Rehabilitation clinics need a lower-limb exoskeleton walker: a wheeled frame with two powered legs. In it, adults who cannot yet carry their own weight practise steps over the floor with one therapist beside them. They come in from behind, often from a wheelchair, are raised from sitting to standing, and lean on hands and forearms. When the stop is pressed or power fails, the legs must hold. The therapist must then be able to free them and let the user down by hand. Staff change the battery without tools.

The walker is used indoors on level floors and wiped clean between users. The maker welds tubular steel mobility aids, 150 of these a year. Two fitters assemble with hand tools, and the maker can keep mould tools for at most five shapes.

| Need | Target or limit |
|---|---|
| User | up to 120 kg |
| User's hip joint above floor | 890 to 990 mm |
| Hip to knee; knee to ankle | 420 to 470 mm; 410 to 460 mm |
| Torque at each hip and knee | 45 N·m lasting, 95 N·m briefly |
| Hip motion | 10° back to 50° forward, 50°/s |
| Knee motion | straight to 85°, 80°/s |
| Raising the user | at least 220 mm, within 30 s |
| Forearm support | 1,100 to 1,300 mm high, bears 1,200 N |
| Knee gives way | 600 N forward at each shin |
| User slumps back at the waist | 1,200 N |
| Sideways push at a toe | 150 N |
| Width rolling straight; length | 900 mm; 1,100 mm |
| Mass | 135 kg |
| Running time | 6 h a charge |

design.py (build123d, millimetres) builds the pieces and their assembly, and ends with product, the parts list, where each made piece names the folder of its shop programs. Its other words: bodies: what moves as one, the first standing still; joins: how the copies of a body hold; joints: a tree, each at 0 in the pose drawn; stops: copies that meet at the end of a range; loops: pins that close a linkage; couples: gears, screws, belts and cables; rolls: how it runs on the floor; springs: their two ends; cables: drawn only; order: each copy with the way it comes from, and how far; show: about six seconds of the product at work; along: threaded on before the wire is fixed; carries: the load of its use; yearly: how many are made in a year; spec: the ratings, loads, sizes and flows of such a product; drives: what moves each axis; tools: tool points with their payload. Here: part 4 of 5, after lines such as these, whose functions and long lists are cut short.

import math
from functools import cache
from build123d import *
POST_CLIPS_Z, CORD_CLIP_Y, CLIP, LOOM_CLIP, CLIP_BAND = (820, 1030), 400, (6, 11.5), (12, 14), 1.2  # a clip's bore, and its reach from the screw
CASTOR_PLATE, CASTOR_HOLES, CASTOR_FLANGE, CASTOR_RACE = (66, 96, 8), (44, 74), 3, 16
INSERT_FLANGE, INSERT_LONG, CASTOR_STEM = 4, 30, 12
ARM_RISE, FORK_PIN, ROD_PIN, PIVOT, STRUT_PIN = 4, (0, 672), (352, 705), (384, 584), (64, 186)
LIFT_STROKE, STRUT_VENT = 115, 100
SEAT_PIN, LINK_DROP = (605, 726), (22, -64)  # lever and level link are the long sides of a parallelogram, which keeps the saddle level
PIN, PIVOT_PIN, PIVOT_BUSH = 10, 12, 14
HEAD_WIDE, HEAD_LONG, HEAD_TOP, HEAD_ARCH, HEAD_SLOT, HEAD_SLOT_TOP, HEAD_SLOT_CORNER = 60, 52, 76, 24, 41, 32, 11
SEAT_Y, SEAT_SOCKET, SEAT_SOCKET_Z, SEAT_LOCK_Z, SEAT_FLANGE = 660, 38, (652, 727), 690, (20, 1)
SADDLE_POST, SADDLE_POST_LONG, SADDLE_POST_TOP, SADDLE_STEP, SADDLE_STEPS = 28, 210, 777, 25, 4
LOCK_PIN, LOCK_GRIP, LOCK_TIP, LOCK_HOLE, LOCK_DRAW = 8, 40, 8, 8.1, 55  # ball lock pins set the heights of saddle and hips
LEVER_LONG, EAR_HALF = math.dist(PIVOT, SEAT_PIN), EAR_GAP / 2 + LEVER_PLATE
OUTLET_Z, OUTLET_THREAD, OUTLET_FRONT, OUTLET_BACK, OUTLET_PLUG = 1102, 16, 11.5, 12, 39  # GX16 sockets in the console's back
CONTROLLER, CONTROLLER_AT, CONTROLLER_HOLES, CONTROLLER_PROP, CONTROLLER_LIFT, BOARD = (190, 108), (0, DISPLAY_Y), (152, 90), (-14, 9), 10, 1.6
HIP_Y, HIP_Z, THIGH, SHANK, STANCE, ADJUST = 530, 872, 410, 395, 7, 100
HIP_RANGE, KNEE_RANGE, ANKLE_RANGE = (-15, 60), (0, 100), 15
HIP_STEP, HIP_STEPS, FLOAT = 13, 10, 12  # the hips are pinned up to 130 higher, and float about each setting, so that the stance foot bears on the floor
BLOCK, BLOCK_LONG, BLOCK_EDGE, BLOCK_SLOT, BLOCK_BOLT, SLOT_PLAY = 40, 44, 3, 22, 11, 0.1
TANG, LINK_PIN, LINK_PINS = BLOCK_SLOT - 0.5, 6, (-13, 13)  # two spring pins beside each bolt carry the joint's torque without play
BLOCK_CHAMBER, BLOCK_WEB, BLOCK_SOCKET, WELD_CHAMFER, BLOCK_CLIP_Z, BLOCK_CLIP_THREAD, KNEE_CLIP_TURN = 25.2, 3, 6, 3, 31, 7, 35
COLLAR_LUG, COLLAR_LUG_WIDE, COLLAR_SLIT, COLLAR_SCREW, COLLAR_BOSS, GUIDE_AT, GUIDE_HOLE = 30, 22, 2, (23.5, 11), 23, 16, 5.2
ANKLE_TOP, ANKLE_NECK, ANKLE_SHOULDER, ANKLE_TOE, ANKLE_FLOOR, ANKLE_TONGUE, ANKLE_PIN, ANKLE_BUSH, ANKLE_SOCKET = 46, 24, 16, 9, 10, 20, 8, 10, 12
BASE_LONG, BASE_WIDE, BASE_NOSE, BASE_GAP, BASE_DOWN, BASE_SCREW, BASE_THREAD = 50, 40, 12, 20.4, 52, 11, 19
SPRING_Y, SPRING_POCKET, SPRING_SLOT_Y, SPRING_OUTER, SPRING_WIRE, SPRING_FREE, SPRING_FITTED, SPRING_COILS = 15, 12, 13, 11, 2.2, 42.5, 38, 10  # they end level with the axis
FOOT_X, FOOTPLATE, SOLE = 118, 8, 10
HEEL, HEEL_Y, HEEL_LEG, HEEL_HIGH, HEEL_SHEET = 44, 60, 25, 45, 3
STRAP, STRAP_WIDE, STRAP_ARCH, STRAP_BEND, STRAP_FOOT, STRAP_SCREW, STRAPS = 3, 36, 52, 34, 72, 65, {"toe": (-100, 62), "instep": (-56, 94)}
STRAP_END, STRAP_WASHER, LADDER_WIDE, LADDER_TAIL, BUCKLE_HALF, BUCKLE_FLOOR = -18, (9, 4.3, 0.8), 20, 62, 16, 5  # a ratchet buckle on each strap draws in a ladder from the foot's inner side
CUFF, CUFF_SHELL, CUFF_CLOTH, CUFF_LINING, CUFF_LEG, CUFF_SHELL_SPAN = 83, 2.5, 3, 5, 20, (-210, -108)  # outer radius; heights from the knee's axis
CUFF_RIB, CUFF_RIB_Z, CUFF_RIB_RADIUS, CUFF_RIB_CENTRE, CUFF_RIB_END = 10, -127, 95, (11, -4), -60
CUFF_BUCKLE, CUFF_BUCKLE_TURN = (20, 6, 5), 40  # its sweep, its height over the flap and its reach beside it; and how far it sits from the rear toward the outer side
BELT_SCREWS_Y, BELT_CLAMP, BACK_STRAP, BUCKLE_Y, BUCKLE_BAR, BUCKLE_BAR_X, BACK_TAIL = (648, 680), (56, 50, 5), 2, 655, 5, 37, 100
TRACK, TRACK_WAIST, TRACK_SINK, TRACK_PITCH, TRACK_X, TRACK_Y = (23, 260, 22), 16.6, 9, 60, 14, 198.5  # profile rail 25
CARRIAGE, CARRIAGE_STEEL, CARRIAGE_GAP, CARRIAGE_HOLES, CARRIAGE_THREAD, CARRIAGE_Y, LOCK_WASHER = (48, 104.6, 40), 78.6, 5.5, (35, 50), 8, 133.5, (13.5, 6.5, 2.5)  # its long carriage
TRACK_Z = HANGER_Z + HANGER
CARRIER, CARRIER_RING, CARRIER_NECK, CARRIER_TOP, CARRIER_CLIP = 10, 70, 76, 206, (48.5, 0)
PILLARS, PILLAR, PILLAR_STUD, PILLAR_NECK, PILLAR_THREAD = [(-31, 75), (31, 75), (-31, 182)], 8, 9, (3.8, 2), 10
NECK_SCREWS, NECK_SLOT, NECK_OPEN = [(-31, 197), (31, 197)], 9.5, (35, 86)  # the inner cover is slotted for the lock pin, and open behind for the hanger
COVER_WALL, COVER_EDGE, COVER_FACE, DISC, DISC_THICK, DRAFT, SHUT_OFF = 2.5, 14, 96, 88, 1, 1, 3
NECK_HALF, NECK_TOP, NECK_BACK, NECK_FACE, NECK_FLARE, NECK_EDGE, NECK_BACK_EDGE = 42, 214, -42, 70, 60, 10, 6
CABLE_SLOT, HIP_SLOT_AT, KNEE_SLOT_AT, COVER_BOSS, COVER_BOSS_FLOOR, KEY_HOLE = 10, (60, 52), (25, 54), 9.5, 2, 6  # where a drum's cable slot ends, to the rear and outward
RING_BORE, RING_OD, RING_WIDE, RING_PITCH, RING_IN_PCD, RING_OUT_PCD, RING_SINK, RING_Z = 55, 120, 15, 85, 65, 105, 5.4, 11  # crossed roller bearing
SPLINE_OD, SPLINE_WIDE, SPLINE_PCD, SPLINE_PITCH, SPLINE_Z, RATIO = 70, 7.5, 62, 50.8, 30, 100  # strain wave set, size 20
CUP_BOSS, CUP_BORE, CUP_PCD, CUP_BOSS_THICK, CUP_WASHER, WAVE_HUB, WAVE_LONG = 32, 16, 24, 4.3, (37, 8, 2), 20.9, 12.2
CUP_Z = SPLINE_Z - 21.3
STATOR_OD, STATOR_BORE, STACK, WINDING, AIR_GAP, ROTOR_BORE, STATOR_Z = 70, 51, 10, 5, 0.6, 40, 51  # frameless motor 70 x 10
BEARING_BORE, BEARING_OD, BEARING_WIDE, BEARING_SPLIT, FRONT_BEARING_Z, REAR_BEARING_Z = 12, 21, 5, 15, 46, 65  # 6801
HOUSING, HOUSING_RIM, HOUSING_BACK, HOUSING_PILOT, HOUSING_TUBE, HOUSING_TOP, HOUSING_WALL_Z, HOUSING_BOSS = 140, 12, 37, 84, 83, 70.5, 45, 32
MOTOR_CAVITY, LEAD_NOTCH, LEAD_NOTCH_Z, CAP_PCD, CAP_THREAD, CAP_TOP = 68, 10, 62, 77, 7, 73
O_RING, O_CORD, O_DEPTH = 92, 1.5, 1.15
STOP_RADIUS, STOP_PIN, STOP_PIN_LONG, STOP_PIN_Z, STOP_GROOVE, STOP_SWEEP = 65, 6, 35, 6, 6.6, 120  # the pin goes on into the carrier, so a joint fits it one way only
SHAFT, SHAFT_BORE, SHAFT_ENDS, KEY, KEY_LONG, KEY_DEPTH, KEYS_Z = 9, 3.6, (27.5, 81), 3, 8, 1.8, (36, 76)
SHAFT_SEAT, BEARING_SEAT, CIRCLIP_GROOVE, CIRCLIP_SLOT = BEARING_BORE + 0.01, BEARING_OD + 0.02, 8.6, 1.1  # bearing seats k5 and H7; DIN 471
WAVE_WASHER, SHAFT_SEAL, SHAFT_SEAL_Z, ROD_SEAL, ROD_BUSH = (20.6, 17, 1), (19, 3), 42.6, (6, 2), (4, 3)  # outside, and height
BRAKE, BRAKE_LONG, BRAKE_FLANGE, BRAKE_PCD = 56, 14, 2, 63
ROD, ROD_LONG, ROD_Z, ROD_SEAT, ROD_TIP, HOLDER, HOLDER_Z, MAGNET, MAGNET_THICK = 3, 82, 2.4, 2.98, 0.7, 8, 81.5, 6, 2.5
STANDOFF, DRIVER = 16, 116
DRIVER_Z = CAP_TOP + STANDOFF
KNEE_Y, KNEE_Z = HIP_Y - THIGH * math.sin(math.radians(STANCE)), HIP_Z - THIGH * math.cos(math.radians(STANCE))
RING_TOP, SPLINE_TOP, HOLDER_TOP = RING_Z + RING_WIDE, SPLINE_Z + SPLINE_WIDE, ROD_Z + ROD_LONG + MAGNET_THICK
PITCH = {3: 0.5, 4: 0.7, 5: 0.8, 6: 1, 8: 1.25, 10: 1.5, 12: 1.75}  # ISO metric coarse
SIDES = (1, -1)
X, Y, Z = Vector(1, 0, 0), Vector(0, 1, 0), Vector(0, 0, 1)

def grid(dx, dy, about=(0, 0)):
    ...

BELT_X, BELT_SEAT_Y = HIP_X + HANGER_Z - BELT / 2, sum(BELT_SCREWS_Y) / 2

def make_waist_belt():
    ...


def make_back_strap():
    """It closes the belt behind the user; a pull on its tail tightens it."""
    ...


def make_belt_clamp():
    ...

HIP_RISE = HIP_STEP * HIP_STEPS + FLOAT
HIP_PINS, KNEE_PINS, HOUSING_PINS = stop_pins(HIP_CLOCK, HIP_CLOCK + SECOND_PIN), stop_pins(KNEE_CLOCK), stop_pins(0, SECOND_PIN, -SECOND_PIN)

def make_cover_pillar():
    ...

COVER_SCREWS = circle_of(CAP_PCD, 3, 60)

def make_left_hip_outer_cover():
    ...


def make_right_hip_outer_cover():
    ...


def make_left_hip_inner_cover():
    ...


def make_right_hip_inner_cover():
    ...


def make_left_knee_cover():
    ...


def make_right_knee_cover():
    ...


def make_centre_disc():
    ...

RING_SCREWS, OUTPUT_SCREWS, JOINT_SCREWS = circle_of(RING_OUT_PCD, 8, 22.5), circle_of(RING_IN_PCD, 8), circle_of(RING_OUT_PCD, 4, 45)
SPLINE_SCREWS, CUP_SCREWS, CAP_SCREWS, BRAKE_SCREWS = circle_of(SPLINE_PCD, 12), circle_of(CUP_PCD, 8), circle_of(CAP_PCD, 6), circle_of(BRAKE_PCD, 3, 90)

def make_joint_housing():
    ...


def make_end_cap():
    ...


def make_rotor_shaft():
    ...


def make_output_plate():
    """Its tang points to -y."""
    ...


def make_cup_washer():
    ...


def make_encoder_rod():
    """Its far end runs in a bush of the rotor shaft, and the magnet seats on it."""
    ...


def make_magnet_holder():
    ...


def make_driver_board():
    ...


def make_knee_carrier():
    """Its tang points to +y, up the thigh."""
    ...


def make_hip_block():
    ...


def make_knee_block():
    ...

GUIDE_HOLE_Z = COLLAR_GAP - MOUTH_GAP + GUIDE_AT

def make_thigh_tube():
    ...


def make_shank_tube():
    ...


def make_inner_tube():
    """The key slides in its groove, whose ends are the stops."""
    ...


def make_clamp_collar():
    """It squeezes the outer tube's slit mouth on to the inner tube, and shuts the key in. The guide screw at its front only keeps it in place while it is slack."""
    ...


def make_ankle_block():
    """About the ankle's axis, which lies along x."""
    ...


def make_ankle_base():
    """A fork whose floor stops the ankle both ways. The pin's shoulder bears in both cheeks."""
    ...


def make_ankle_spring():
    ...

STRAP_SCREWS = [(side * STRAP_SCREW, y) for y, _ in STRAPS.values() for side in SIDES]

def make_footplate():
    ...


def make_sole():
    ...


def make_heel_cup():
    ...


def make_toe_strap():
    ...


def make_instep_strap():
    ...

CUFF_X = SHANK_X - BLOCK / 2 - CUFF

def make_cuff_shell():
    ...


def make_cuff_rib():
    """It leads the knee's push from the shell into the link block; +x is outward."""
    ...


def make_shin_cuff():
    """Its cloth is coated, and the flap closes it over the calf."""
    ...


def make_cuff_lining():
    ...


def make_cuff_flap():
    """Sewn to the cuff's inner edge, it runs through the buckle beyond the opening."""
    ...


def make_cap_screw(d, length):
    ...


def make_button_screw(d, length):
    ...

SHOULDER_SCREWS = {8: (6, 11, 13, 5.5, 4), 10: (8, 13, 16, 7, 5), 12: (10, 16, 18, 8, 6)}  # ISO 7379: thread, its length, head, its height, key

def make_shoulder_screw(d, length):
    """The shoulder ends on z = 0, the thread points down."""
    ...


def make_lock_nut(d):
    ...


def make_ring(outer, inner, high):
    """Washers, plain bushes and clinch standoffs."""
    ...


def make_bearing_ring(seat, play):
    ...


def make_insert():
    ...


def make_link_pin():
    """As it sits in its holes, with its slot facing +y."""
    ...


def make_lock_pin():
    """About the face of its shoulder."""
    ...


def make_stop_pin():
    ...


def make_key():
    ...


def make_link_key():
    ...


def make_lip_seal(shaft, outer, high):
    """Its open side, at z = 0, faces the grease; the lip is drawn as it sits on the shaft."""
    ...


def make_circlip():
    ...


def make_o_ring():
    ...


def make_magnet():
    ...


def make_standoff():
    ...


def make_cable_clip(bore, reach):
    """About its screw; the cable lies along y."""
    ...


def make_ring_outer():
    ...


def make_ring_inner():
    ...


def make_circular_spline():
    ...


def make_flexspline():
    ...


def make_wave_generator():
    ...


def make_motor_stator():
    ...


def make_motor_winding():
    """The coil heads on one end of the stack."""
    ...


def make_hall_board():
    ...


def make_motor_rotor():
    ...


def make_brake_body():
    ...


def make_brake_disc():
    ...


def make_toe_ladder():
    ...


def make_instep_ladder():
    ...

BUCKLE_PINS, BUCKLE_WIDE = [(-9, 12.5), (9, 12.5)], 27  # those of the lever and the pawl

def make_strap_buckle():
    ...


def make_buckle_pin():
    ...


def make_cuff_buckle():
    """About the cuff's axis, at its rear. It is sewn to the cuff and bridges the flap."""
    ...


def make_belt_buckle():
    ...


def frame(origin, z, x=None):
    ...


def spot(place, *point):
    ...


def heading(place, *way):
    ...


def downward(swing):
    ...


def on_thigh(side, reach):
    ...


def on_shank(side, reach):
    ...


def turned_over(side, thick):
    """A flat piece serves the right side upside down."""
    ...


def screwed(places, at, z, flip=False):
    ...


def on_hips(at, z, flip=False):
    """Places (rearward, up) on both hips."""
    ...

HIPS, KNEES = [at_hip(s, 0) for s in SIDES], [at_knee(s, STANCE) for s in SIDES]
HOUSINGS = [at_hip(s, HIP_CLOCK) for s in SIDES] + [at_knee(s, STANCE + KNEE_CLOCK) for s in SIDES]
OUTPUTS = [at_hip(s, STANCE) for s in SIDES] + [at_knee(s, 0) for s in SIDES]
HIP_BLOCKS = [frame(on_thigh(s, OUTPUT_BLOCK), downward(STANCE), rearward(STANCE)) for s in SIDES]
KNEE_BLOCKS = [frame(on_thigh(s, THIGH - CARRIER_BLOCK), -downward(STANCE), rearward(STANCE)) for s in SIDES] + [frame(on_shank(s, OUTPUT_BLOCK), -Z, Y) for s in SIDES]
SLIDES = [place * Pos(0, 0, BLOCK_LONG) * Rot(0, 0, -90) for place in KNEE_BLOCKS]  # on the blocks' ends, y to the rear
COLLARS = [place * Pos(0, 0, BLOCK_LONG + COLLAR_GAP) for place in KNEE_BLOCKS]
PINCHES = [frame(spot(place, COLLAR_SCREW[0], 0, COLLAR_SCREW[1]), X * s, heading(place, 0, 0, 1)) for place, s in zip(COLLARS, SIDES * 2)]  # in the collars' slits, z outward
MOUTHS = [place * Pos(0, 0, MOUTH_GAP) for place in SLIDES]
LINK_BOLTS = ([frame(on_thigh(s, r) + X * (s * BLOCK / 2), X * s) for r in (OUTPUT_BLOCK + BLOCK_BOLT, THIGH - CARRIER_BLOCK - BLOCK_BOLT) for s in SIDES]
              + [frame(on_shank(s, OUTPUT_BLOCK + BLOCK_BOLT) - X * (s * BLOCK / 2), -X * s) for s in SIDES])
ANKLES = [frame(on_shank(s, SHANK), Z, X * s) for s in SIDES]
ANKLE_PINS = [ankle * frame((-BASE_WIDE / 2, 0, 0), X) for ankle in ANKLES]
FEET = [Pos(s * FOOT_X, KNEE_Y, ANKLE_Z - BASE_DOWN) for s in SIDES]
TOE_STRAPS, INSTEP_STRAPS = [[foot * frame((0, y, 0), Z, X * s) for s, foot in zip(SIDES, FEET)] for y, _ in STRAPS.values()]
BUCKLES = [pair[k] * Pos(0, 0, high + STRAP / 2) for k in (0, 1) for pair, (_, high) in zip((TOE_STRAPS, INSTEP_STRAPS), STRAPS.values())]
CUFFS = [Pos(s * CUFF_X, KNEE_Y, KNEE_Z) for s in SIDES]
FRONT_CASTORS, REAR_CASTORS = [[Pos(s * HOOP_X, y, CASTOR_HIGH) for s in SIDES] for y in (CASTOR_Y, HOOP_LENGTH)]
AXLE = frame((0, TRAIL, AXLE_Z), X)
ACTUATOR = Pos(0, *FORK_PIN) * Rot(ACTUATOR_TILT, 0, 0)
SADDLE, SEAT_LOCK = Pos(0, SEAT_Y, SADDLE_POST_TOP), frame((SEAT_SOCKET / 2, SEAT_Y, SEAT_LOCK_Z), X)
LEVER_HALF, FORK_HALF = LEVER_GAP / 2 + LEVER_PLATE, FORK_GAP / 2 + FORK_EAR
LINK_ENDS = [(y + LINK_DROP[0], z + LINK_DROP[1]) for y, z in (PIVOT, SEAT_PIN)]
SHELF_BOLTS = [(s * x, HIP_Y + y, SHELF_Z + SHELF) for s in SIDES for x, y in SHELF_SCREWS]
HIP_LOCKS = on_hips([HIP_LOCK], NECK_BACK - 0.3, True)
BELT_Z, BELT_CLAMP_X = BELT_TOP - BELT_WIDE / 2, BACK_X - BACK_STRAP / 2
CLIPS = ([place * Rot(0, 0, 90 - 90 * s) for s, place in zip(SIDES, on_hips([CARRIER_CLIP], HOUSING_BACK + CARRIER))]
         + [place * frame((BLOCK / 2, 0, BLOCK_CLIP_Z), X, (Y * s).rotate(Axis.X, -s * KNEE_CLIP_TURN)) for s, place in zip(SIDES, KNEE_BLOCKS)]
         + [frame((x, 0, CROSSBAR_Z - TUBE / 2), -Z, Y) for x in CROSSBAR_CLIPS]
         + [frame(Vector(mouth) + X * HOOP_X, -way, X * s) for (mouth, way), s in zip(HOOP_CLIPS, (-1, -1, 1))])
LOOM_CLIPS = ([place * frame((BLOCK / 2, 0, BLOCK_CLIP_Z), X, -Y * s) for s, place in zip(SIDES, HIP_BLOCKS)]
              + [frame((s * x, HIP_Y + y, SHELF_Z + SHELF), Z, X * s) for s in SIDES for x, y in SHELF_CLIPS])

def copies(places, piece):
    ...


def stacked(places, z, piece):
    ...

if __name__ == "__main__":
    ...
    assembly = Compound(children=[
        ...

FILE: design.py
        *copies(HIP_LOCKS, make_lock_pin()),  # Hip lock pin
        *copies([Pos(*at) for at in SHELF_BOLTS], make_ring(16, 8.4, 1.6)),  # Shelf washer
        *stacked([Pos(*at) for at in SHELF_BOLTS], 1.6, make_button_screw(8, 25)),  # Shelf screw
        *copies(CLIPS, make_cable_clip(*CLIP)),  # Cable clip
        *copies(LOOM_CLIPS, make_cable_clip(*LOOM_CLIP)),  # Loom clip
        *stacked(CLIPS + LOOM_CLIPS, 2 * CLIP_BAND, make_button_screw(4, 8)),  # Clip screw
        *copies([place * Rot(0, 0, 90) for place in on_hips(PILLARS, HOUSING_BACK, True)], make_cover_pillar()),  # Cover pillar
        HIPS[0] * make_left_hip_outer_cover(),  # Left hip outer cover-1
        HIPS[1] * make_right_hip_outer_cover(),  # Right hip outer cover-1
        HIPS[0] * Rot(0, 180, 0) * make_left_hip_inner_cover(),  # Left hip inner cover-1
        HIPS[1] * Rot(0, 180, 0) * make_right_hip_inner_cover(),  # Right hip inner cover-1
        *copies(screwed(HIPS, NECK_SCREWS, HOUSING_BACK + CARRIER, True), make_insert()),  # Cover insert
        *copies(screwed(HIPS, NECK_SCREWS, HOUSING_BACK, True), make_button_screw(4, 16)),  # Neck screw
        *copies(on_hips(PILLARS, NECK_BACK, True), make_button_screw(4, 10)),  # Inner cover screw
        Pos(0, 0, BELT_Z) * make_waist_belt(),  # Waist belt-1
        *copies([Pos(0, 0, BELT_Z) * turned_over(s, 0) for s in SIDES], make_back_strap()),  # Back strap
        *copies([Pos(0, BUCKLE_Y, BELT_Z) * turned_over(s, 0) for s in SIDES], make_belt_buckle()),  # Belt buckle
        *copies([frame((s * BELT_CLAMP_X, BELT_SEAT_Y, BELT_Z), -X * s, Y) for s in SIDES], make_belt_clamp()),  # Belt clamp
        *copies([frame((s * (BELT_CLAMP_X - BELT_CLAMP[2]), y, BELT_Z), -X * s) for s in SIDES for y in BELT_SCREWS_Y], make_button_screw(8, 25)),  # Belt screw
        *copies(HOUSINGS, make_joint_housing()),  # Joint housing
        *stacked(HOUSINGS, STATOR_Z, make_motor_stator()),  # Motor stator
        *copies([h * end for h in HOUSINGS for end in (Pos(0, 0, STATOR_Z + STACK), frame((0, 0, STATOR_Z), -Z, X))], make_motor_winding()),  # Motor winding
        *stacked(HOUSINGS, STATOR_Z + STACK + WINDING, make_hall_board()),  # Hall sensor board
        *stacked(HOUSINGS, STATOR_Z, make_motor_rotor()),  # Motor rotor
        *copies(HOUSINGS, make_rotor_shaft()),  # Rotor shaft
        *copies([h * Pos(0, 0, z) for h in HOUSINGS for z in KEYS_Z], make_key()),  # Shaft key
        *stacked(HOUSINGS, SPLINE_Z - 1, make_circlip()),  # Circlip
        *stacked(HOUSINGS, SHAFT_SEAL_Z, make_lip_seal(SHAFT_SEAT, *SHAFT_SEAL)),  # Shaft seal
        *stacked(HOUSINGS, SHAFT_ENDS[0], make_lip_seal(ROD, *ROD_SEAL)),  # Rod seal
        *stacked(HOUSINGS, SHAFT_ENDS[1] - ROD_BUSH[1], make_ring(ROD_BUSH[0], ROD + 0.04, ROD_BUSH[1])),  # Rod bush
        *copies([h * Pos(0, 0, z) for h in HOUSINGS for z in (FRONT_BEARING_Z, REAR_BEARING_Z)], make_bearing_ring(BEARING_BORE, -0.1)),  # Rotor bearing inner ring
        *copies([h * Pos(0, 0, z) for h in HOUSINGS for z in (FRONT_BEARING_Z, REAR_BEARING_Z)], make_bearing_ring(BEARING_OD, 0)),  # Rotor bearing outer ring
        *stacked(HOUSINGS, REAR_BEARING_Z + BEARING_WIDE, make_ring(*WAVE_WASHER)),  # Wave washer
        *copies(HOUSINGS, make_end_cap()),  # End cap
        *copies(screwed(HOUSINGS, CAP_SCREWS, CAP_TOP), make_standoff()),  # Driver standoff
        *stacked(HOUSINGS, CAP_TOP, make_brake_body()),  # Brake body
        *stacked(HOUSINGS, CAP_TOP, make_brake_disc()),  # Brake disc
        *copies(screwed(HOUSINGS, BRAKE_SCREWS, CAP_TOP + BRAKE_FLANGE), make_button_screw(3, 6)),  # Brake screw
        *stacked(HOUSINGS, SPLINE_Z, make_wave_generator()),  # Wave generator
        *stacked(HOUSINGS, SPLINE_Z, make_circular_spline()),  # Circular spline
        *copies(screwed(HOUSINGS, SPLINE_SCREWS, SPLINE_Z, True), make_cap_screw(3, 14)),  # Spline screw
        *stacked(HOUSINGS, RING_TOP + O_DEPTH / 2, make_o_ring()),  # Grease seal
        *stacked(HOUSINGS, RING_Z, make_ring_outer()),  # Output bearing outer ring
        *copies(screwed(HOUSINGS, RING_SCREWS, RING_Z + RING_SINK, True), make_cap_screw(5, 20)),  # Bearing screw
        *copies(screwed(HOUSINGS, HOUSING_PINS[:1], STOP_PIN_Z) + on_hips(HIP_PINS[1:], STOP_PIN_Z), make_stop_pin()),  # Stop pin
        *stacked(OUTPUTS, RING_Z, make_ring_inner()),  # Output bearing inner ring
        *copies(OUTPUTS, make_output_plate()),  # Output plate
        *stacked(OUTPUTS, SPLINE_Z, make_flexspline()),  # Flexspline
        *stacked(OUTPUTS, CUP_Z + CUP_BOSS_THICK, make_cup_washer()),  # Cup washer
        *copies(screwed(OUTPUTS, CUP_SCREWS, CUP_Z + CUP_BOSS_THICK + CUP_WASHER[2]), make_cap_screw(5, 14)),  # Cup screw

        *copies(screwed(OUTPUTS, OUTPUT_SCREWS, RING_SINK, True), make_cap_screw(5, 20)),  # Output screw
        *stacked(OUTPUTS, ROD_Z, make_encoder_rod()),  # Encoder rod
        *copies(OUTPUTS, make_magnet_holder()),  # Magnet holder
        *stacked(OUTPUTS, HOLDER_TOP - MAGNET_THICK, make_magnet()),  # Encoder magnet
        *copies(screwed(HOUSINGS, JOINT_SCREWS, HOUSING_BACK + CARRIER), make_cap_screw(6, 20)),  # Joint screw
        *copies([h * Pos(0, 0, DRIVER_Z + BOARD) * Rot(0, 180, 0) for h in HOUSINGS], make_driver_board()),  # Driver board
        *copies(screwed(HOUSINGS[:2], CAP_SCREWS[::2], DRIVER_Z + BOARD) + screwed(HOUSINGS[2:], CAP_SCREWS[1::2], DRIVER_Z + BOARD), make_button_screw(3, 6)),  # Driver screw
        *copies([knee * Pos(0, 0, HOUSING_BACK) * turned_over(s, CARRIER) for s, knee in zip(SIDES, KNEES)], make_knee_carrier()),  # Knee carrier
        KNEES[0] * make_left_knee_cover(),  # Left knee cover-1
        KNEES[1] * make_right_knee_cover(),  # Right knee cover-1
        *copies(screwed(HIPS + KNEES, COVER_SCREWS, DRIVER_Z + BOARD + COVER_BOSS_FLOOR), make_button_screw(3, 8)),  # Cover screw
        *stacked(HIPS + KNEES, COVER_FACE - DISC_THICK, make_centre_disc()),  # Centre disc
        *copies(HIP_BLOCKS, make_hip_block()),  # Hip block
        *copies(MOUTHS[:2], make_thigh_tube()),  # Thigh tube
        *copies(KNEE_BLOCKS, make_knee_block()),  # Knee block
        *stacked(SLIDES, -BLOCK_SOCKET, make_inner_tube()),  # Inner tube
        *copies(LINK_BOLTS, make_button_screw(8, 50)),  # Link bolt
        *copies([bolt * Pos(0, 0, -BLOCK) * Rot(180, 0, 0) for bolt in LINK_BOLTS], make_lock_nut(8)),  # Link nut
        *copies([place * frame((x, BLOCK / 2, BLOCK_BOLT), Y, X) for place in HIP_BLOCKS + KNEE_BLOCKS for x in LINK_PINS], make_link_pin()),  # Link pin
        *copies(COLLARS, make_clamp_collar()),  # Clamp collar
        *stacked(PINCHES, COLLAR_LUG_WIDE / 2, make_cap_screw(6, 30)),  # Collar screw
        *stacked([pinch * Rot(180, 0, 0) for pinch in PINCHES], COLLAR_LUG_WIDE / 2, make_lock_nut(6)),  # Collar nut
        *copies([mouth * frame((0, -COLLAR_BOSS, GUIDE_HOLE_Z), -Y) for mouth in MOUTHS], make_button_screw(5, 10)),  # Guide screw
        *copies(MOUTHS, make_link_key()),  # Link key
        *copies(MOUTHS[2:], make_shank_tube()),  # Shank tube
        *copies([Pos(s * CUFF_X, KNEE_Y, KNEE_Z + CUFF_SHELL_SPAN[0]) for s in SIDES], make_cuff_shell()),  # Cuff shell
        *copies([Pos(s * CUFF_X, KNEE_Y, KNEE_Z + CUFF_RIB_Z) * turned_over(s, CUFF_RIB) for s in SIDES], make_cuff_rib()),  # Cuff rib
        *copies(CUFFS, make_shin_cuff()),  # Shin cuff
        *copies(CUFFS, make_cuff_lining()),  # Cuff lining
        *copies(CUFFS, make_cuff_flap()),  # Cuff flap
        *copies([cuff * Rot(0, 0, -s * CUFF_BUCKLE_TURN) for s, cuff in zip(SIDES, CUFFS)], make_cuff_buckle()),  # Cuff buckle
        *copies(ANKLES, make_ankle_block()),  # Ankle block
        *copies([ankle * frame((-ANKLE_TONGUE / 2, 0, 0), X) for ankle in ANKLES], make_ring(ANKLE_BUSH, ANKLE_PIN + 0.03, ANKLE_TONGUE)),  # Ankle bush
        *copies(ANKLES, make_ankle_base()),  # Ankle base
        *copies(ANKLE_PINS, make_shoulder_screw(ANKLE_PIN, BASE_WIDE)),  # Ankle pin
        *copies([pin * Rot(180, 0, 0) for pin in ANKLE_PINS], make_lock_nut(6)),  # Ankle nut
        *copies([Pos(on_shank(s, SHANK + SPRING_FITTED) + Y * y) for s in SIDES for y in (-SPRING_Y, SPRING_Y)], make_ankle_spring()),  # Ankle spring
        *copies([foot * Pos(0, 0, -FOOTPLATE) * turned_over(s, FOOTPLATE) for s, foot in zip(SIDES, FEET)], make_footplate()),  # Footplate
        *copies([foot * Pos(0, 0, -FOOTPLATE - SOLE) * turned_over(s, SOLE) for s, foot in zip(SIDES, FEET)], make_sole()),  # Sole
        *copies([foot * Pos(0, HEEL_Y, 0) for foot in FEET], make_heel_cup()),  # Heel cup
        *copies(screwed(ANKLES, [(s * BASE_SCREW, 0) for s in SIDES], -BASE_DOWN - FOOTPLATE, True), make_button_screw(8, 25)),  # Foot screw
        *copies(TOE_STRAPS, make_toe_strap()),  # Toe strap
        *copies(INSTEP_STRAPS, make_instep_strap()),  # Instep strap
        *copies(TOE_STRAPS, make_toe_ladder()),  # Toe ladder
        *copies(INSTEP_STRAPS, make_instep_ladder()),  # Instep ladder
        *copies(BUCKLES, make_strap_buckle()),  # Strap buckle
        *copies([buckle * frame((x, 0, z), Y) for buckle in BUCKLES for x, z in BUCKLE_PINS], make_buckle_pin()),  # Buckle pin
        *copies(screwed(BUCKLES, [(0, 0)], -STRAP, True), make_ring(*STRAP_WASHER)),  # Buckle washer
        *copies(screwed(BUCKLES, [(0, 0)], -STRAP - STRAP_WASHER[2], True), make_button_screw(4, 8)),  # Buckle screw
        *copies(screwed(FEET, STRAP_SCREWS, STRAP), make_ring(*STRAP_WASHER)),  # Strap washer
        *copies(screwed(FEET, STRAP_SCREWS, STRAP + STRAP_WASHER[2]), make_button_screw(4, 12)),  # Strap screw
    ])


# ---------------------------------------------------------------- product
STEEL, ALUMINIUM, SHEET, NYLON = "mild steel S235", "aluminium 6061-T6", "steel DC01", "PA12"
WHITE, BLACK, BLACK_ZINC, ANODISED = "white paint", "black paint", "#1a1a1d zinc steel", "#1a1a1d anodised aluminium"
MADE = [
    ("structural steel S355", WHITE, ["Side hoop", "Side rail", "Crossbar", "Centre arm", "Beam post", "Hip shelf", "Hip flange", "Hip hanger"]),
    (STEEL, WHITE, ["Bottom beam", "Beam cap", "Castor plate", "Strut lug", "Rail sleeve", "Hoop spigot", "Castor insert", "Centre sleeve", "Fork ear", "Fork web", "Pivot head", "Strut tube",
                    "Strut eye", "Link lug", "Lift plate", "Lever spacer", "Level link", "Seat socket", "Seat ear", "Grip tube", "Table stub", "Table cross tube", "Table plate", "Hip carrier"]),
    (SHEET, WHITE, ["Console tray", "Console hood", "Console back", "Battery door"]),
    (STEEL, "zinc steel", ["Saddle post"]),
    (STEEL, BLACK_ZINC, ["Hip block", "Knee block", "Ankle block", "Cuff shell", "Cuff rib", "Belt clamp"]),
    ("structural steel S355", BLACK_ZINC, ["Thigh tube", "Inner tube", "Shank tube"]),
    (ALUMINIUM, WHITE, ["Clamp half"]),
    ("aluminium 7075-T6", ANODISED, ["Output plate", "Knee carrier"]),  # their tangs are bent the flat way by the load on the foot
    (ALUMINIUM, ANODISED, ["Clamp collar", "Ankle base", "Left slide block", "Right slide block"]),
    (ALUMINIUM, "aluminium", ["Joint housing", "End cap", "Cover pillar"]),
    ("aluminium 5052-H32", BLACK, ["Footplate", "Heel cup"]),
    ("steel C45", "steel", ["Rotor shaft"]),
    ("stainless steel 304", "stainless steel", ["Cup washer", "Encoder rod"]),
    ("brass C360", "brass", ["Magnet holder"]),
    ("ABS V0", "white plastic", [f"{side} {cover} cover" for cover in ("hip outer", "hip inner", "knee") for side in ("Left", "Right")]),
    (NYLON, "#f09a1e paint", ["Stop guard"]),
    ("acrylic", "black plastic", ["Centre disc"]),
    ("plywood", "plywood", ["Pad board"]),
    ("foam", "grey foam", ["Pad foam", "Battery pad"]),
    ("leather", "#1c1c1f leather", ["Pad cover"]),
    ("fabric", "black plastic", ["Waist belt", "Back strap", "Shin cuff", "Cuff flap", "Toe strap", "Instep strap"]),  # coated, so that they wipe clean
    ("foam", "black foam", ["Cuff lining"]),  # closed-cell, cut from sheet
    ("rubber", "black rubber", ["Sole"]),
    ("FR4", "green", ["Controller board", "Driver board"]),
]
STANDARD = {
    "ISO7380 M8x20 with thread lock": ["Saddle screw"], "ISO7380 M8x25 with thread lock": ["Post screw", "Shelf screw", "Foot screw", "Belt screw"], "ISO7380 M8x60 with thread lock": ["Rail screw"],
    "ISO7380 M8x60": ["Clamp bolt"], "ISO7380 M8x50": ["Link bolt"], "ISO7380 M6x10 with thread lock": ["Castor screw"], "ISO7380 M5x8 with thread lock": ["Console screw"],
    "ISO7380 M4x12 with thread lock": ["Strap screw"], "ISO7380 M4x8 with nylon patch": ["Clip screw", "Buckle screw"], "ISO7380 M3x6 with thread lock": ["Brake screw"], "ISO7380 M5x10 with nylon patch": ["Guide screw"],
    "ISO7380 M4x10 with nylon patch": ["Inner cover screw"], "ISO7380 M4x16 with nylon patch": ["Neck screw"],  # a liquid lock would craze the ABS
    "ISO7380 M3x8 with nylon patch": ["Cover screw"], "ISO7380 M3x6 with nylon patch": ["Controller screw", "Driver screw"],
    "ISO4762 M3x14 with thread lock": ["Spline screw"], "ISO4762 M5x14 with thread lock": ["Cup screw"],  # the lock also seals their holes against the grease
    "ISO4762 M5x20 with thread lock": ["Bearing screw", "Output screw"], "ISO4762 M6x20 with thread lock": ["Joint screw"], "ISO4762 M6x30": ["Collar screw"],
    "ISO4762 M6x25 with thread lock": ["Hip rail screw"], "ISO4762 M6x40": ["Carriage screw"],
    "ISO7040 M6": ["Collar nut", "Ankle nut"], "ISO7040 M8": ["Clamp nut", "Pin nut", "Link nut"], "ISO7040 M10": ["Pivot nut"], "ISO4035 M8x1": ["Socket nut"],
    "ISO7089 M8": ["Shelf washer"], "ISO7089 M4": ["Strap washer", "Buckle washer"], "TAPPING 3.5x16": ["Pad screw"], "CLINCH M5": ["Door nut"], "STANDOFF M3x10": ["Controller standoff"], "INSERT M4x6": ["Cover insert"],
    "BEARING 6801": ["Rotor bearing inner ring", "Rotor bearing outer ring"],  # 2RS; the front one is bonded in, the rear one floats against a wave washer
    "ORING 92x1.5": ["Grease seal"], "MAGNET 6x2.5": ["Encoder magnet"],
    "SWITCH rocker": ["Main switch"], "JACK 5.5x2.1": ["Charge socket"],
}


def thread(d, z0, z1, male=True, at=(0, 0), pitch=None):
    return {"male": male, "d": d, "pitch": pitch or PITCH[d], "from": [*at, z0], "to": [*at, z1]}


def shoulder_unit(d, length):
    size, long = SHOULDER_SCREWS[d][:2]
    return f"shoulder screw {d} x {length:g}, M{size}, ISO 7379, 12.9", "alloy steel", "blackened steel", round(0.0062 * d * d * (length + 2.2 * d)), [thread(size, -2 * PITCH[size], -long)]


def outlet_unit(ways):
    return f"GX16 panel socket, {ways} female contacts, 125 V, 5 A each", "zinc alloy", "nickel", 12, [thread(OUTLET_THREAD, 0, OUTLET_FRONT, pitch=1)]


def plug_unit(ways):
    return f"GX16 cable plug, {ways} pins, 125 V, 5 A each, with cable clamp", "zinc alloy", "nickel", 24, [thread(OUTLET_THREAD, 4.5, OUTLET_FRONT, False, pitch=1)]


MOTOR = "frameless torque motor 70 x 10, bore 40, 0.75 N m, 24 V winding, Hall sensors"
REDUCER = "strain wave reducer, high-torque cup component set 20, 100 to 1, 52 N m, peak 107 N m"
OUTPUT_BEARING = "bolted crossed roller bearing 55 x 120 x 15 with lip seals, static 29.5 kN"
HOLDING_BRAKE = "slim spring-applied brake 1.3 N m, 12 V 6 W, bore 9, 56 x 14"
LINEAR_ACTUATOR = "electric linear actuator 24 V 4 A, 6000 N push and pull, 5 mm/s, stroke 115, self-locking worm, hand lowering, limit switches and Hall encoder"
FRONT_CASTOR = "medical twin-wheel castor 100, plate 60 x 90, brake and direction lock, 110 kg"
REAR_CASTOR = "medical twin-wheel castor 100, stem M12 x 25 with a locking patch, brake, 110 kg"
STOP_BUTTON = "emergency stop button 16 mm, 30 mm head, twist release, 2 NC"
PROFILE_RAIL = "profile rail and carriage 25, long, 260 long, 32.7 kN"
BALL_LOCK_PIN = "ball lock pin 8 x 40, round handle, stainless, 28 kN double shear"
DOWEL = "hardened dowel pin 6 m6 x 35, steel, ISO 8734"
RATCHET_SET = "ratchet buckle with 20 mm ladder strap, as for wheelchair foot straps"
HANDSET_UNIT = "two-key handset with rail clip"
UNITS = {  # as sold, material, finish, grams, threads
    "Motor stator": (MOTOR, "laminated silicon steel", "steel", 89),
    "Motor winding": (MOTOR, "copper", "copper", 51),
    "Hall sensor board": (MOTOR, "glass-epoxy board", "green", 3),
    "Motor rotor": (MOTOR, "steel ring with neodymium magnets", "nickel", 72),
    "Circular spline": (REDUCER, "cast iron", "grey steel", 130),
    "Flexspline": (REDUCER, "alloy steel", "bright steel", 56),
    "Wave generator": (REDUCER, "bearing steel", "bright steel", 84),
    "Output bearing outer ring": (OUTPUT_BEARING, "bearing steel", "ground steel", 631),
    "Output bearing inner ring": (OUTPUT_BEARING, "bearing steel", "ground steel", 369, [thread(5, 0, RING_WIDE, False, at) for at in OUTPUT_SCREWS]),
    "Brake body": (HOLDING_BRAKE, "steel", "zinc steel", 195),
    "Brake disc": (HOLDING_BRAKE, "steel hub with linings", "black linings", 20),
    "Shaft key": ("parallel key DIN 6885 A 3 x 3 x 8", "steel C45", "steel", 0.5),
    "Link key": ("parallel key DIN 6885 A 5 x 5 x 20", "steel C45", "steel", 3.7),
    "Stop pin": (DOWEL, "hardened steel, 60 HRC", "ground steel", 7.8),
    "Slide stop": (DOWEL, "hardened steel, 60 HRC", "ground steel", 7.8),
    "Shaft seal": ("rotary shaft seal 12 x 19 x 3, type G, NBR", "rubber", "black rubber", 1),
    "Rod seal": ("miniature rotary shaft seal 3 x 6 x 2, NBR", "rubber", "black rubber", 0.05),
    "Rod bush": ("plain bush 3 x 4 x 3, PTFE compound", "PTFE", "grey plastic", 0.04),
    "Wave washer": ("wave spring washer for a 21 mm bearing, 20.6 x 17 x 0.25, free 1.7, 25 N at 1", "spring steel", "bright steel", 0.2),
    "Hip rail": (PROFILE_RAIL, "bearing steel", "ground steel", 835),
    "Hip carriage": (PROFILE_RAIL, "bearing steel", "ground steel", 690, [thread(6, CARRIAGE[2], CARRIAGE[2] - CARRIAGE_THREAD, False, at) for at in grid(*CARRIAGE_HOLES)]),
    "Carriage washer": ("wedge-locking washer pair M6, 6.5 x 13.5 x 2.5", "steel", "zinc steel", 2),
    "Hip lock pin": (BALL_LOCK_PIN, "stainless steel 304", "black plastic", 31),
    "Saddle lock pin": (BALL_LOCK_PIN, "stainless steel 304", "black plastic", 31),
    "Link pin": ("slotted spring pin ISO 8752 6 x 40, heavy duty, 26.04 kN", "spring steel", "blackened steel", 5.3),
    "Circlip": ("shaft circlip DIN 471 9 x 1, groove 8.6 x 1.1", "spring steel", "blackened steel", 0.4),
    "Driver standoff": ("hexagon standoff M3 x 16, male-female, stud 8", "brass", "brass", 3.5, [thread(3, 0, -8), thread(3, STANDOFF, STANDOFF - 7, False)]),
    "Actuator clevis": (LINEAR_ACTUATOR, "zinc die casting", "zinc", 230),
    "Actuator motor": (LINEAR_ACTUATOR, "steel", "black paint", 1300),
    "Actuator tube": (LINEAR_ACTUATOR, "aluminium", "#b5aea6 anodised aluminium", 420),
    "Actuator nose": (LINEAR_ACTUATOR, "pa6", "black plastic", 10),
    "Actuator rod": (LINEAR_ACTUATOR, "stainless steel", "chrome", 480),
    "Front castor mount": (FRONT_CASTOR, "steel", "#33353c paint", 290),
    "Front castor body": (FRONT_CASTOR, "pa6", "#c4c4c0 plastic", 220),
    "Red pedal": (FRONT_CASTOR, "pa6", "#b02020 plastic", 12),
    "Green pedal": (FRONT_CASTOR, "pa6", "#1f8a4a plastic", 12),
    "Front castor wheels": (FRONT_CASTOR, "pa6", "#aaa49f plastic", 230),
    "Front castor tyre": (FRONT_CASTOR, "polyurethane", "#55524f plastic", 45),
    "Rear castor mount": (REAR_CASTOR, "steel", "#33353c paint", 190, [thread(CASTOR_STEM, 0, 25)]),
    "Rear castor body": (REAR_CASTOR, "pa6", "#c4c4c0 plastic", 220),
    "Rear pedal": (REAR_CASTOR, "pa6", "#33353c plastic", 12),
    "Rear castor wheels": (REAR_CASTOR, "pa6", "#aaa49f plastic", 230),
    "Rear castor tyre": (REAR_CASTOR, "polyurethane", "#55524f plastic", 45),
    "Pivot pin": shoulder_unit(PIVOT_PIN, HEAD_WIDE),
    "Strut pin": shoulder_unit(PIVOT_PIN, 2 * LEVER_HALF),
    "Fork pin": shoulder_unit(PIN, 2 * FORK_HALF),
    "Rod pin": shoulder_unit(PIN, 2 * LEVER_HALF),
    "Seat pin": shoulder_unit(PIVOT_PIN, 2 * LEVER_HALF),
    "Level pin": shoulder_unit(PIN, 2 * EAR_HALF),
    "Ankle pin": shoulder_unit(ANKLE_PIN, BASE_WIDE),
    "Seat bush": ("flanged composite bush 12 x 14 x 7, flange 20", "steel-backed bronze", "bronze", 3.4),
    "Level bush": ("wrapped PTFE-lined bush 10 x 12 x 12", "steel-backed bronze", "bronze", 3),
    "Pivot bush": ("wrapped PTFE-lined bush 12 x 14 x 6", "steel-backed bronze", "bronze", 2),
    "Ankle bush": ("wrapped PTFE-lined bush 8 x 10 x 20", "steel-backed bronze", "bronze", 4),
    "Saddle": ("padded saddle 200 x 140 with a steel socket for a 28 mm post", "steel pan, polyurethane skin", "black plastic", 650),
    "Grip sleeve": ("foam grip for 32 mm tube, bore 31, 120 long", "rubber NBR foam", "black rubber", 20),
    "Tube plug": ("domed ribbed plug for round tube 32 x 3", "LDPE", "white plastic", 7),
    "Battery": ("lithium-ion battery 21.6 V 23.1 Ah, 80 x 120 x 150, with protection board, thermistor and XT60 socket", "ABS", "#2b4c8c plastic", 2500),
    "Battery plug": ("XT60 plug with hood", "pa6", "yellow plastic", 5),
    "Reserve battery": ("lithium-ion battery 21.6 V 0.8 Ah, 2 A, six 14500 cells, 56 x 44 x 30, with protection board", "ABS", "#2b4c8c plastic", 145),
    "Touch display": ("7 inch serial touch display 5 V 3 W, body 166 x 101, snap-in bezel", "glass", "#27344d plastic", 330),
    "Emergency stop button": (STOP_BUTTON, "pa6", "black plastic", 5, [thread(16, -0.5, -9.5, pitch=1)]),
    "Emergency stop contacts": (STOP_BUTTON, "pa6", "grey plastic", 5),
    "Emergency stop head": (STOP_BUTTON, "pa6", "red plastic", 6),
    "Emergency stop nut": (STOP_BUTTON, "pa6", "grey plastic", 1.5, [thread(16, -2, -6, False, pitch=1)]),
    "Door thumb screw": ("knurled thumb screw DIN 464 M5 x 8", "steel", "zinc steel", 15, [thread(5, 0, -8)]),
    "Door stud": ("self-clinching keyhole stud, neck 5.4, head 8.8, knurled seat 9, for 2 mm sheet", "steel", "zinc steel", 2.6),
    "Release button": ("panel push button 16 mm, momentary, flush, 3 A", "stainless steel", "stainless steel", 16, [thread(OUTLET_THREAD, 0, -15, pitch=1)]),
    "Panel nut": ("panel nut M16 x 1, 18 across flats", "brass", "nickel", 1.4, [thread(OUTLET_THREAD, 0, 2, False, pitch=1)]),
    **{f"{name} {kind}": unit(ways) for name, ways in (("Joint", 8), ("Actuator", 6), ("Handset", 4)) for kind, unit in (("socket", outlet_unit), ("plug", plug_unit))},
    "Cable clip": ("nylon P-clip 6 mm, 10 wide, M4", "pa6", "black plastic", 0.6),
    "Loom clip": ("nylon P-clip 12 mm, 10 wide, M4", "pa6", "black plastic", 1),
    "Belt buckle": ("steel quick-release buckle for 50 mm webbing, with two adjusters, 9 kN", "steel", "blackened steel", 70),
    "Cuff buckle": ("cam buckle for 50 mm webbing, curved, to sew on", "pa6", "black plastic", 20),
    "Strap buckle": (RATCHET_SET, "aluminium", "#1a1a1d anodised aluminium", 28, [thread(4, 0, BUCKLE_FLOOR, False)]),
    "Buckle pin": (RATCHET_SET, "stainless steel", "stainless steel", 2),
    "Toe ladder": (RATCHET_SET, "pa6", "black plastic", 12),
    "Instep ladder": (RATCHET_SET, "pa6", "black plastic", 14),
    "Handset": (HANDSET_UNIT, "ABS", "white plastic", 110),
    "Handset key": (HANDSET_UNIT, "silicone", "black plastic", 0.5),
    "Coiled cord": ("coiled cord, 4 cores, with moulded strain relief", "rubber", "#c9c9c9 plastic", 60),
}
PIECES = {name: {"folder": name.lower().replace(" ", "_"), "material": material, "finish": finish} for material, finish, names in MADE for name in names}
PIECES["Ankle spring"] = {"folder": "ankle_spring", "material": "spring steel", "finish": "blackened steel"}
PIECES["Cover pillar"]["threads"] = [thread(5, -PILLAR_NECK[1], -PILLAR_STUD)]
PIECES["Hip carrier"]["threads"] = [thread(5, 0, CARRIER, False, at) for at in PILLARS]
PIECES.update({name: {"bought": size} for size, names in STANDARD.items() for name in names})
PIECES.update({name: dict(zip(("bought", "material", "finish", "grams", "threads"), unit)) for name, unit in UNITS.items()})
PIECES["Circlip"]["flexible"] = True
for name in ("Post screw", "Clamp bolt", "Rail screw", "Link bolt", "Castor screw", "Strap screw", "Ankle pin"):
    PIECES[name]["finish"] = "stainless steel"


def nth(k, *names):
    """The k-th copies, counted from 1; "8 Cup screw" gives the k-th eight."""
    out = []
    for name in names:
        count, piece = (int(name.split()[0]), name.split(" ", 1)[1]) if name[0].isdigit() else (1, name)
        out += [f"{piece}-{(k - 1) * count + i + 1}" for i in range(count)]
    return out


def put(what, way=None, travel=0, **more):
    return {"put": what, **({"from": list(way), "travel": travel} if way else {}), **more}


def group(name, *steps):
    return {"group": name, "steps": list(steps)}


def joins(how, k, *pairs):
    """Each pair joins the k-th copies of its first name to those of its second."""
    return [[a, b, how] for first, second in pairs for a in nth(k, first) for b in nth(k, second)]


def handed(side, *names):
    return [f"{side.capitalize()} {name}-1" for name in names]


HOUSING_PARTS = ("Joint housing", "Motor stator", "2 Motor winding", "Hall sensor board", "2 Rotor bearing outer ring", "End cap", "6 Driver standoff", "Brake body", "3 Brake screw", "Circular spline",
                 "12 Spline screw", "Grease seal", "Output bearing outer ring", "8 Bearing screw", "Stop pin", "4 Joint screw", "Driver board", "3 Driver screw", "Shaft seal", "Wave washer",
                 "Centre disc", "3 Cover screw", "Cable clip", "Clip screw")
ROTOR_PARTS = ("Rotor shaft", "Motor rotor", "2 Shaft key", "Circlip", "2 Rotor bearing inner ring", "Brake disc", "Wave generator", "Rod seal", "Rod bush")
OUTPUT_PARTS = ("Output plate", "Output bearing inner ring", "Flexspline", "Cup washer", "8 Cup screw", "8 Output screw", "Encoder rod", "Magnet holder", "Encoder magnet")
COLLAR_PARTS = ("Clamp collar", "Collar screw", "Collar nut", "Guide screw", "Link key")
LINK_FIXINGS = ("Link bolt", "Link nut", "2 Link pin")
LEGS = [(1, 1, "left"), (2, -1, "right")]  # number of the copies, side, name; the knees' joint modules are numbers 3 and 4
RATED, PEAK = 52, 107  # N m at hip and knee, the reducer's limits

BODIES = {"frame": ["Bottom beam-1"],
          "actuator": nth(1, "Actuator clevis", "Actuator motor", "Actuator tube", "Actuator nose"),
          "actuator rod": ["Actuator rod-1"],
          "lift lever": nth(1, "2 Lift plate", "2 Pivot bush", "Lever spacer", "Rod pin", "Seat pin") + ["Pin nut-2", "Pivot nut-3"],
          "level link": nth(1, "Level link", "2 Level bush"),
          "seat": nth(1, "Seat socket", "2 Seat ear", "2 Seat bush") + ["Level pin-2", "Pin nut-4"],
          "saddle": nth(1, "Saddle post", "Saddle", "Saddle screw"),
          "saddle lock pin": ["Saddle lock pin-1"]}
JOINTS = [{"name": "actuator swing", "type": "hinge", "on": "frame", "moves": "actuator", "at": [0, *FORK_PIN], "axis": [1, 0, 0]},
          {"name": "lift", "type": "slide", "on": "actuator", "moves": "actuator rod", "at": [0, *ROD_PIN], "axis": list(heading(ACTUATOR, 0, -1, 0)), "range": [-LIFT_STROKE, 0]},
          {"name": "lift lever", "type": "hinge", "on": "frame", "moves": "lift lever", "at": [0, *PIVOT], "axis": [1, 0, 0]},
          {"name": "level link", "type": "hinge", "on": "frame", "moves": "level link", "at": [0, *LINK_ENDS[0]], "axis": [1, 0, 0]},
          {"name": "seat", "type": "hinge", "on": "lift lever", "moves": "seat", "at": [0, *SEAT_PIN], "axis": [1, 0, 0]},
          {"name": "saddle lock pin", "type": "slide", "on": "seat", "moves": "saddle lock pin", "at": list(SEAT_LOCK.position), "axis": [1, 0, 0], "range": [0, LOCK_DRAW], "comes_out": True},
          {"name": "saddle height", "type": "slide", "on": "seat", "moves": "saddle", "at": [0, SEAT_Y, SEAT_LOCK_Z], "axis": [0, 0, 1], "range": [0, SADDLE_STEP * SADDLE_STEPS],
           "after": {"saddle lock pin": LOCK_DRAW}, "comes_out": True, "holds_by": ["Saddle lock pin-1", "Saddle post-1"]}]
DRIVES = [{"joint": "lift", "by": ["Actuator motor-1", "Actuator rod-1"], "rated": 6000, "peak": 6000, "speed": 5, "brake": True}]
JOINS = [*joins("weld", 1, ("Bottom beam", "2 Beam cap"), ("Bottom beam", "2 Beam post"), ("Bottom beam", "2 Strut lug"), ("Crossbar", "Centre sleeve"), ("Centre sleeve", "Centre arm"),  # MIG
                ("Centre sleeve", "2 Fork ear"), ("Fork web", "2 Fork ear"), ("Centre arm", "Pivot head"), ("Strut tube", "2 Strut eye"), ("Strut tube", "2 Link lug"), ("Lever spacer", "2 Lift plate"),
                ("Seat socket", "2 Seat ear"), ("Table cross tube", "2 Grip tube"), ("Table plate", "2 Grip tube"), ("Console tray", "Console hood"), ("Console tray", "Console back")),
         *joins("glue", 1, ("Table plate", "Battery pad"), ("Console tray", "Reserve battery"), ("Pad board", "Pad foam"), ("Pad foam", "Pad cover"), ("Pad board", "Pad cover")),  # the cover is turned under the board and stapled too
         *joins("press", 1, ("Console tray", "2 Door nut"), ("Console tray", "4 Door stud"), ("Console tray", "5 Controller standoff"), ("Level link", "2 Level bush")),
         *joins("snap", 1, ("Console hood", "Touch display"), ("Console tray", "Main switch"), ("Side hoop", "Handset")),
         ["Battery-1", "Battery plug-1", "press"], [f"Cable clip-{len(CLIPS)}", "Coiled cord-1", "clamp"]]
COUPLES, SPRINGS, WHEELS = [], [], []
STOPS = [{"joint": "saddle height", "at": 0, "between": ["Saddle-1", "Seat socket-1"]}]

for k in range(1, 5):
    JOINS += [*joins("glue", k, ("Joint housing", "Motor stator"), ("Rotor shaft", "Motor rotor"), ("Encoder rod", "Magnet holder"), ("Magnet holder", "Encoder magnet")),
              *joins("press", k, ("Joint housing", "Stop pin"), ("Joint housing", "Shaft seal"), ("Rotor shaft", "2 Rotor bearing inner ring"), ("Rotor shaft", "2 Shaft key"),
                     ("Rotor shaft", "Rod seal"), ("Rotor shaft", "Rod bush"), ("Output plate", "Encoder rod")),
              *joins("weld", k, ("Knee block", "Inner tube")),
              [f"Joint housing-{k}", f"Rotor bearing outer ring-{2 * k - 1}", "glue"]]

for k, s, side in LEGS:
    cover, outer, inner, slide = handed(side, "knee cover", "hip outer cover", "hip inner cover", "slide block")
    BODIES.update({
        f"{side} hip lock pin": nth(k, "Hip lock pin"),
        f"{side} hip unit": nth(k, "Hip carriage", "Hip carrier", "4 Carriage washer", "4 Carriage screw", *HOUSING_PARTS, "3 Cover pillar", "2 Cover insert", "2 Neck screw", "3 Inner cover screw")
                            + nth(k + 4, "Stop pin") + [slide, outer, inner],
        f"{side} hip rotor": nth(k, *ROTOR_PARTS),
        f"{side} thigh": nth(k, *OUTPUT_PARTS, "Hip block", *LINK_FIXINGS, "Thigh tube", *COLLAR_PARTS, "Loom clip") + nth(len(CLIPS) + k, "Clip screw"),
        f"{side} lower thigh": nth(k, "Knee carrier", "Knee block", "Inner tube") + nth(k + 2, *HOUSING_PARTS, *LINK_FIXINGS) + [cover],
        f"{side} knee rotor": nth(k + 2, *ROTOR_PARTS),
        f"{side} shank": nth(k + 2, *OUTPUT_PARTS, "Knee block", "Inner tube") + nth(k + 4, *LINK_FIXINGS) + nth(k, "Cuff shell", "Cuff rib", "Shin cuff", "Cuff lining", "Cuff flap", "Cuff buckle"),
        f"{side} lower shank": nth(k, "Shank tube", "Ankle block", "Ankle bush", "2 Ankle spring") + nth(k + 2, *COLLAR_PARTS),
        f"{side} foot": nth(k, "Footplate", "Ankle base", "Ankle pin", "Ankle nut", "Sole", "Heel cup", "2 Foot screw", "Toe strap", "Instep strap", "Toe ladder", "Instep ladder",
                            "2 Strap buckle", "4 Buckle pin", "2 Buckle washer", "2 Buckle screw", "4 Strap washer", "4 Strap screw")})
    hip, knee = list(on_thigh(s, 0)), list(on_shank(s, 0))
    unpinned, bent = {f"{side} hip lock pin": LOCK_DRAW}, {f"{side} knee": KNEE_RANGE[1] - STANCE}  # the hip floats down, and the ankle tilts, while the foot is off the floor
    raised = {**unpinned, f"{side} hip height": ADJUST}  # the hip is set higher by what the links are lengthened
    # The controller limits the stride, since with the knee straight the footplate would reach the bottom beam at 26 degrees of the hip
    JOINTS += [
        {"name": f"{side} hip lock pin", "type": "slide", "on": "frame", "moves": f"{side} hip lock pin", "at": list(HIP_LOCKS[k - 1].position), "axis": [-s, 0, 0],
         "range": [0, LOCK_DRAW], "comes_out": True},
        {"name": f"{side} hip height", "type": "slide", "on": "frame", "moves": f"{side} hip unit", "at": list(spot(HIPS[k - 1], s * TRACK_X, CARRIAGE_Y, TRACK_Z + TRACK[2] / 2)), "axis": [0, 0, 1],
         "range": [-FLOAT, HIP_RISE], "after": {**unpinned, **bent}, "holds_by": [f"Hip lock pin-{k}", slide]},
        {"name": f"{side} hip", "type": "hinge", "on": f"{side} hip unit", "moves": f"{side} thigh", "at": hip, "axis": [-1, 0, 0], "range": [a - STANCE for a in HIP_RANGE]},
        {"name": f"{side} hip rotor", "type": "hinge", "on": f"{side} hip unit", "moves": f"{side} hip rotor", "at": list(spot(HOUSINGS[k - 1], 0, 0, STATOR_Z)), "axis": [-1, 0, 0]},
        {"name": f"{side} thigh length", "type": "slide", "on": f"{side} thigh", "moves": f"{side} lower thigh", "at": list(MOUTHS[k - 1].position), "axis": list(downward(STANCE)),
         "range": [0, ADJUST], "after": raised, "holds_by": nth(k, "Thigh tube", "Inner tube")},  # the collar closes the slit mouth of one on the other
        {"name": f"{side} knee", "type": "hinge", "on": f"{side} lower thigh", "moves": f"{side} shank", "at": knee, "axis": [1, 0, 0], "range": [a - STANCE for a in KNEE_RANGE]},
        {"name": f"{side} knee rotor", "type": "hinge", "on": f"{side} lower thigh", "moves": f"{side} knee rotor", "at": list(spot(HOUSINGS[k + 1], 0, 0, STATOR_Z)), "axis": [1, 0, 0]},
        {"name": f"{side} shank length", "type": "slide", "on": f"{side} shank", "moves": f"{side} lower shank", "at": list(MOUTHS[k + 1].position), "axis": [0, 0, -1],
         "range": [0, ADJUST], "after": raised, "holds_by": nth(k, "Shank tube") + nth(k + 2, "Inner tube")},
        {"name": f"{side} ankle", "type": "hinge", "on": f"{side} lower shank", "moves": f"{side} foot", "at": list(on_shank(s, SHANK)), "axis": [-1, 0, 0],
         "range": [-ANKLE_RANGE, ANKLE_RANGE], "after": bent}]
    for n, name, speed in ((k, f"{side} hip", 60), (k + 2, f"{side} knee", 90)):
        DRIVES.append({"joint": name, "by": nth(n, "Motor stator", "Motor rotor"), "rated": RATED, "peak": PEAK, "speed": speed, "brake": True})
        COUPLES.append({"follows": f"{name} rotor", "drive": name, "ratio": -RATIO, "between": nth(n, "Wave generator", "Flexspline"), "unit": True})
    STOPS += [{"joint": f"{side} knee", "at": -STANCE, "between": nth(k + 2, "Output plate", "Stop pin")},
              {"joint": f"{side} hip", "at": HIP_RANGE[1] - STANCE, "between": nth(k, "Output plate", "Stop pin")},
              *[{"joint": f"{side} hip height", "at": at, "between": [slide, stop]} for at, stop in zip((-FLOAT, HIP_RISE), nth(k, "2 Slide stop"))],
              *[{"joint": f"{side} ankle", "at": at, "between": nth(k, "Ankle base", "Ankle block")} for at in (-ANKLE_RANGE, ANKLE_RANGE)],
              *[{"joint": f"{side} {link} length", "at": at, "between": nth(n, "Inner tube", "Link key")} for n, link in ((k, "thigh"), (k + 2, "shank")) for at in (0, ADJUST)]]
    SPRINGS += [{"copy": name, "from": [f"{side} lower shank", list(on_shank(s, SHANK) + Y * y)], "to": [f"{side} foot", list(on_shank(s, SHANK + SPRING_FITTED) + Y * y)]}
                for name, y in zip(nth(k, "2 Ankle spring"), (-SPRING_Y, SPRING_Y))]
    JOINS += [*joins("weld", k, ("Beam post", "Castor plate"), ("Side hoop", "Side rail"), ("Side hoop", "2 Rail sleeve"), ("Side hoop", "Hoop spigot"), ("Side hoop", "Castor insert"),
                     ("Side hoop", "Hip shelf"), ("Grip tube", "2 Table stub"), ("Hip flange", "Hip hanger"), ("Hip block", "Thigh tube"),
                     ("Ankle block", "Shank tube"), ("Cuff shell", "Cuff rib"), ("Footplate", "Heel cup")),
              *joins("press", k, ("Lift plate", "Pivot bush"), ("Seat ear", "Seat bush"), ("Ankle block", "Ankle bush"), ("Grip tube", "Grip sleeve"), ("Grip tube", "Tube plug"),
                     ("Hip hanger", "2 Slide stop")),
              *[[outer, insert, "press"] for insert in nth(k, "2 Cover insert")],  # melted in with a hot tip
              *[[holder, pin, "press"] for n, holders in ((k, nth(k, "Hip block", "Output plate")), (k + 2, nth(k, "Knee block", "Knee carrier")), (k + 4, nth(k + 2, "Knee block", "Output plate")))
                for pin in nth(n, "2 Link pin") for holder in holders],
              *joins("glue", k, ("Cuff shell", "Shin cuff"), ("Footplate", "Sole")), [outer, f"Centre disc-{k}", "glue"], [cover, f"Centre disc-{k + 2}", "glue"],
              *[[f"Knee block-{k + 2}", name, "weld"] for name in nth(k, "Cuff shell", "Cuff rib")],
              *[[f"{holder}-{k}", name, "press"] for holder, name in (("Grip tube", f"Tube plug-{k + 2}"), ("Joint housing", f"Stop pin-{k + 4}"))],
              *joins("glue", k, ("Shin cuff", "Cuff lining")), *joins("sew", k, ("Shin cuff", "Cuff flap"), ("Shin cuff", "Cuff buckle")), *joins("tie", k, ("Belt buckle", "Back strap")),  # the strap is reeved round the adjuster's bar
              *joins("snap", k, ("Front castor body", "Red pedal"), ("Front castor body", "Green pedal")),  # all four castors come with their pedals, which rock
              *joins("press", k, ("Front castor wheels", "2 Front castor tyre"))]  # moulded on by the castor's maker
    for end, places, pedals in (("Front", FRONT_CASTORS, ("Red pedal", "Green pedal")), ("Rear", REAR_CASTORS, ("Rear pedal",))):
        castor = f"{end.lower()} {side} castor"
        BODIES.update({castor: nth(k, f"{end} castor body", *pedals), f"{castor} wheels": nth(k, f"{end} castor wheels", f"2 {end} castor tyre")})
        JOINTS += [{"name": f"{castor} swivel", "type": "hinge", "on": "frame", "moves": castor, "at": list(spot(places[k - 1], 0, 0, -CASTOR_RACE)), "axis": [0, 0, 1]},
                   {"name": f"{castor} wheels", "type": "hinge", "on": castor, "moves": f"{castor} wheels", "at": list((places[k - 1] * AXLE).position), "axis": [1, 0, 0]}]
        WHEELS.append([f"{castor} wheels", *nth(k, f"2 {end} castor tyre")])
